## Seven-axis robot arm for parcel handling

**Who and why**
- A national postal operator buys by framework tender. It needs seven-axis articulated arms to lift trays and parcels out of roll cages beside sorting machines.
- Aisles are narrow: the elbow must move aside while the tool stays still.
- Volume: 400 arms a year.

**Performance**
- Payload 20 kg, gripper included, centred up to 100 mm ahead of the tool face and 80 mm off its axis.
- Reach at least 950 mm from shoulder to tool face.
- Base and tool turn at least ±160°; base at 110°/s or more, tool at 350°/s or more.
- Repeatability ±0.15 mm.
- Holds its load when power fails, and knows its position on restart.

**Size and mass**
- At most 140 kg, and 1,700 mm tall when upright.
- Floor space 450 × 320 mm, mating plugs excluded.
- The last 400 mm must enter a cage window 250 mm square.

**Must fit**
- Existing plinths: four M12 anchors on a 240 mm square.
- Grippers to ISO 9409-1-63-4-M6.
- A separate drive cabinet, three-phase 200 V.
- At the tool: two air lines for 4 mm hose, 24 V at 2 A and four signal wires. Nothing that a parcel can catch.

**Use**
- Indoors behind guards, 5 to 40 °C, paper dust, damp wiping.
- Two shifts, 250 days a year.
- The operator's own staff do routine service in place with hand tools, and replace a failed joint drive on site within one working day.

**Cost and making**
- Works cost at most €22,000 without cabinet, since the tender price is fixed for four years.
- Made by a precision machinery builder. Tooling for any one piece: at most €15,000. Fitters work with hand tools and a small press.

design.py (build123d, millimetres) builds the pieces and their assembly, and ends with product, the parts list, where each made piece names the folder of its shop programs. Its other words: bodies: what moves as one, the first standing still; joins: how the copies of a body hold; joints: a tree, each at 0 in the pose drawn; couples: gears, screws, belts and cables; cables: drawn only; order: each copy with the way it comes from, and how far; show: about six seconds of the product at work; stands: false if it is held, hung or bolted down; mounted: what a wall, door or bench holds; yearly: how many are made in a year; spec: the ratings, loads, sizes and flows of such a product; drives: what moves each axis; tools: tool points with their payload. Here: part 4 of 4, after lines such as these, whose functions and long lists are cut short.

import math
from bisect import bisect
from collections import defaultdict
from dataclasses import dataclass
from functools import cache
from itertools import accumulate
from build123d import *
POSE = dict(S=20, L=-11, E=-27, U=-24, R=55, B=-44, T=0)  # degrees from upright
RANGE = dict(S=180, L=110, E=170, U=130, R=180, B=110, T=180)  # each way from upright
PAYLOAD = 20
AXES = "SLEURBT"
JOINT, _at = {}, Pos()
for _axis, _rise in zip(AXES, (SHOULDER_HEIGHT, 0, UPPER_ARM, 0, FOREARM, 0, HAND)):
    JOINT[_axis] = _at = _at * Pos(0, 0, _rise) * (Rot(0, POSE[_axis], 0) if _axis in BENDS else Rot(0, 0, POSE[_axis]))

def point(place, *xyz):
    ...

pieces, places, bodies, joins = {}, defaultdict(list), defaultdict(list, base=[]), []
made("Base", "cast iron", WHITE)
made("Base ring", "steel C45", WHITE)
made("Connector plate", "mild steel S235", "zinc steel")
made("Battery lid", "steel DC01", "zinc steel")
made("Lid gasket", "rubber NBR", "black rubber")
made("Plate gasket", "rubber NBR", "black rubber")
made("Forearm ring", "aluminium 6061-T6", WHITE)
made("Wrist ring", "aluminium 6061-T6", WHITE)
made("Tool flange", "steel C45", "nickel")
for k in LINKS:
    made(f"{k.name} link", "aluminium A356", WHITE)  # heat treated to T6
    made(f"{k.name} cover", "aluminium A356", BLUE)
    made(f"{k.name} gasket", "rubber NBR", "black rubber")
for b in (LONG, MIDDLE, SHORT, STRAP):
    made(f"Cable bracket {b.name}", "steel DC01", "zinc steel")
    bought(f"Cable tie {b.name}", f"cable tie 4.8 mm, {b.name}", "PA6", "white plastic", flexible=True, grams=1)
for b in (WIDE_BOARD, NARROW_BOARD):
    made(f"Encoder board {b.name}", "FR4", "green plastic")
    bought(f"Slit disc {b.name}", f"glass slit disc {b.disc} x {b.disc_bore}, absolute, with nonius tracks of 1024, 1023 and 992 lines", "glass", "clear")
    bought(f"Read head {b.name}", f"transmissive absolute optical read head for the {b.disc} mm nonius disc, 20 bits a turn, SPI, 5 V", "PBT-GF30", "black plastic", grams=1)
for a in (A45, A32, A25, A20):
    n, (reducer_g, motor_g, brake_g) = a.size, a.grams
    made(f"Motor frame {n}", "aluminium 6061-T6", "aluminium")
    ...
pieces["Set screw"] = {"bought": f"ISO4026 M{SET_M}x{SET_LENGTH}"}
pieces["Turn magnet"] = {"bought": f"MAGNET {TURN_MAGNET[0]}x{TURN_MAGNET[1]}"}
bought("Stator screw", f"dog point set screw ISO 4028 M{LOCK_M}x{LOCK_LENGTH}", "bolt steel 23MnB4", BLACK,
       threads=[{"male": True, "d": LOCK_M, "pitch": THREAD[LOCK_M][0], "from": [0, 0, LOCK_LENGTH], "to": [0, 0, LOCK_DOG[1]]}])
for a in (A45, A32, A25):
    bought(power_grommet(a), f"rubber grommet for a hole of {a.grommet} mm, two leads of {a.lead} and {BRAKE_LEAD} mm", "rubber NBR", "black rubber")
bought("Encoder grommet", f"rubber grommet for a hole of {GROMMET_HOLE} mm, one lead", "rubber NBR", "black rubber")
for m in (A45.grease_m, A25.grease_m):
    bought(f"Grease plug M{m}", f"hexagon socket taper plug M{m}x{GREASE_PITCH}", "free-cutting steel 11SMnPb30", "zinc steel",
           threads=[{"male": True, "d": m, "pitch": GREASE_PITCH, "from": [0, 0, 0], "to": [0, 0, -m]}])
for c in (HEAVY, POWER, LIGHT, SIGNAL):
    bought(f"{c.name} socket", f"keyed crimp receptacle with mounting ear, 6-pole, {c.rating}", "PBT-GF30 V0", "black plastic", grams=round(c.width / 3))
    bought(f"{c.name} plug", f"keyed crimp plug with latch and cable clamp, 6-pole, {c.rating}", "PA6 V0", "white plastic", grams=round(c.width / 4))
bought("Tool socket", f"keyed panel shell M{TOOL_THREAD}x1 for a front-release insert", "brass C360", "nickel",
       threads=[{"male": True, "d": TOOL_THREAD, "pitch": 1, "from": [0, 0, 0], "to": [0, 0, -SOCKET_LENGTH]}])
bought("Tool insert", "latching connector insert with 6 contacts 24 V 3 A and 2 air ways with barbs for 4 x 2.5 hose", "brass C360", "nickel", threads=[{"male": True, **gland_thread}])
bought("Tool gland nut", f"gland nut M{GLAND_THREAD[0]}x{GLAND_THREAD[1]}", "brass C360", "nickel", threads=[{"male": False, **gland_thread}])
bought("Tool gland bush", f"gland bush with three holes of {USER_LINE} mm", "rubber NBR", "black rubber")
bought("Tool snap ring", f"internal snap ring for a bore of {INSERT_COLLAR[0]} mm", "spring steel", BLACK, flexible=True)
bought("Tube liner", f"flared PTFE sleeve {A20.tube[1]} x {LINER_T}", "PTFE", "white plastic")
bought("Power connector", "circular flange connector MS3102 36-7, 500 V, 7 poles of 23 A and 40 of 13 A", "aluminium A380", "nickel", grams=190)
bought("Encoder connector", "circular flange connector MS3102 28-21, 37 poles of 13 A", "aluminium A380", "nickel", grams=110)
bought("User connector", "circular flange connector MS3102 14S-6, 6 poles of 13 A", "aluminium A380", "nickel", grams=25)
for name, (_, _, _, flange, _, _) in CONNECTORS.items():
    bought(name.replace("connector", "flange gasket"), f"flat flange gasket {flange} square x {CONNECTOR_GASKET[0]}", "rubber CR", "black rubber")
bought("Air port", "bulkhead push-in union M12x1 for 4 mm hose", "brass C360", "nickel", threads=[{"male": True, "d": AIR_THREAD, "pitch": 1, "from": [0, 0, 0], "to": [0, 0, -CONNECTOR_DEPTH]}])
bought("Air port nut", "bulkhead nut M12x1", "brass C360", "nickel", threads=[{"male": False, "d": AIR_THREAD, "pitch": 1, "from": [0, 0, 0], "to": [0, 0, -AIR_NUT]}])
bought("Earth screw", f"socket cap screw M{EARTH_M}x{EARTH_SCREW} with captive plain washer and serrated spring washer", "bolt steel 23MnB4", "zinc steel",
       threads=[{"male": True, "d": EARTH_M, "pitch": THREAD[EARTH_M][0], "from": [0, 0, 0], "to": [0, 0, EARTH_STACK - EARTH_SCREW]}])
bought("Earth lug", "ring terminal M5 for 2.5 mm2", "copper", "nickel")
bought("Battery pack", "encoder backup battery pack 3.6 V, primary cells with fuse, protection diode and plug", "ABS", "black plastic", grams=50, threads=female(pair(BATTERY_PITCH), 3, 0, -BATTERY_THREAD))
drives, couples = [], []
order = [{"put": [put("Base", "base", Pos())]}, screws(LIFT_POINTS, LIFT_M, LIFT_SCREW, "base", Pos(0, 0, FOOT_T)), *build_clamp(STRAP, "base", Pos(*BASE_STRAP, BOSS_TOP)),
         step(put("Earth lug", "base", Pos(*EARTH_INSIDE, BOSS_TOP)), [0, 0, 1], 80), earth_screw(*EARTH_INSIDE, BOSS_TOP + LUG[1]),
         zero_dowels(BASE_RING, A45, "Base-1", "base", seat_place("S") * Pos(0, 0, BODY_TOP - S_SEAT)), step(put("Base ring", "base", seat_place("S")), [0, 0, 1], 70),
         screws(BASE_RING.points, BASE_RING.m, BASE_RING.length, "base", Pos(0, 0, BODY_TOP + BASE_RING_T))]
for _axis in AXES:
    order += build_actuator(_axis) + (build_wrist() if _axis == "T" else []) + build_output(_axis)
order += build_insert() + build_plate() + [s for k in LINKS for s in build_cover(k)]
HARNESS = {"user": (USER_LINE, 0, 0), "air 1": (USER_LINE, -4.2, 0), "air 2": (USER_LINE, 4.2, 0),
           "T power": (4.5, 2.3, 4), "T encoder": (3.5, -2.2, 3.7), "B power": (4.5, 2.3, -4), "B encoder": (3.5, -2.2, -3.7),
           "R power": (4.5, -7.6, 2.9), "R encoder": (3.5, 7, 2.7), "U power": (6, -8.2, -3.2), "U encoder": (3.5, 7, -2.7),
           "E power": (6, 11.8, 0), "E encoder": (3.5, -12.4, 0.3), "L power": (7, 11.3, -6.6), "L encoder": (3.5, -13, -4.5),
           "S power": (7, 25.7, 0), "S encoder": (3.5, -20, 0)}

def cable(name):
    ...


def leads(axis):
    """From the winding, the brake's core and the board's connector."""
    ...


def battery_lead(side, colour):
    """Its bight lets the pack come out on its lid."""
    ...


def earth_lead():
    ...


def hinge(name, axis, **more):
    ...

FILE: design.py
product = {
    "name": "Seven-axis handling arm, 20 kg",
    "yearly": 400,
    "pieces": pieces,
    "bodies": dict(bodies),
    "joins": joins,
    "joints": [hinge(axis, axis, range=[-RANGE[axis] - POSE[axis], RANGE[axis] - POSE[axis]]) for axis in AXES] + [hinge(f"{axis} rotor", axis) for axis in AXES],
    "couples": couples,
    "drives": drives,
    "tools": [{"on": "Tool flange-1", "at": point(JOINT["T"], 0, 0, 0), "payload_kg": PAYLOAD}],
    # The cabinet, which is left out, holds the breaker and fuses, the seven servo amplifiers, the 24 V supply and the two-channel stop circuit; its stop button cuts motor power and drops the brakes.
    # Motor rail: three-phase 200 V, 2.2 kVA, one amplifier an axis. Peak 21 A (S, L), 11 A (E, U), 6 A (R, B), 4 A (T). Power connector, "power" cable (U, V, W, earth), power socket, red lead, winding.
    # Cable and lead have cores of 1.5 mm2 for S and L (6.7 A/mm2 at the rated current), 0.75 mm2 for E and U (6.7), and 0.5 mm2 for the wrist (5.2).
    # Brake rail: 24 V from the cabinet's brake outputs, 0.3 to 0.9 A each. The pair in the same "power" cable, power socket, blue lead, coil.
    # Earth: the green lead from the power connector to its own stud in the base, a core in each "power" cable and red lead to each stator, and the screw on the foot.
    # The power connector's 47 poles take 21 phases, 14 brake wires and 8 earths, one wire each; the 23 A poles have the S and L phases and the green lead.
    # Encoder rail: 5 V, under 100 mA each, with one RS-485 pair to each amplifier. Encoder connector, "encoder" cable, encoder socket, grey lead, board. The read head gives the rotor's angle absolutely.
    # Backup rail: 3.6 V from the battery pack, by the encoder connector into each "encoder" cable. It feeds only the sleeping controller and the two latches that count turns, under 10 microamperes a board.
    # User rail: 24 V, 2 A and signals from the user connector, and two air hoses from the air ports, to the insert of the tool socket in the flange.
    "cables": [cable(name) for name in HARNESS] + [lead for axis in AXES for lead in leads(axis)] + [battery_lead(1.2, "red"), battery_lead(-1.2, "black"), earth_lead()],
    "order": order,
    "show": [{"move": {"S": -60, "L": -35, "E": 27, "U": -50, "R": -55, "B": -15, "T": 0}, "seconds": 1.4},
             {"move": {"L": -10, "U": -55, "B": -35, "T": 90}, "seconds": 0.8},
             {"move": {"S": 120, "T": -100}, "seconds": 1.7},
             {"move": {"L": -40, "E": 80, "U": -60, "R": -110, "B": -30}, "seconds": 1.1},
             {"move": dict.fromkeys(AXES, 0), "seconds": 1.5}],
    "stands": False,
    "mounted": ["Base-1"],
    "spec": {"grams": 120000, "volts": 200, "mates": [["Base-1", "holes 240"], ["Tool flange-1", "PCD 63"]],
             "loads": [{"on": "Tool flange-1", "newtons": 200, "way": [0, 0, -1]}]},
}
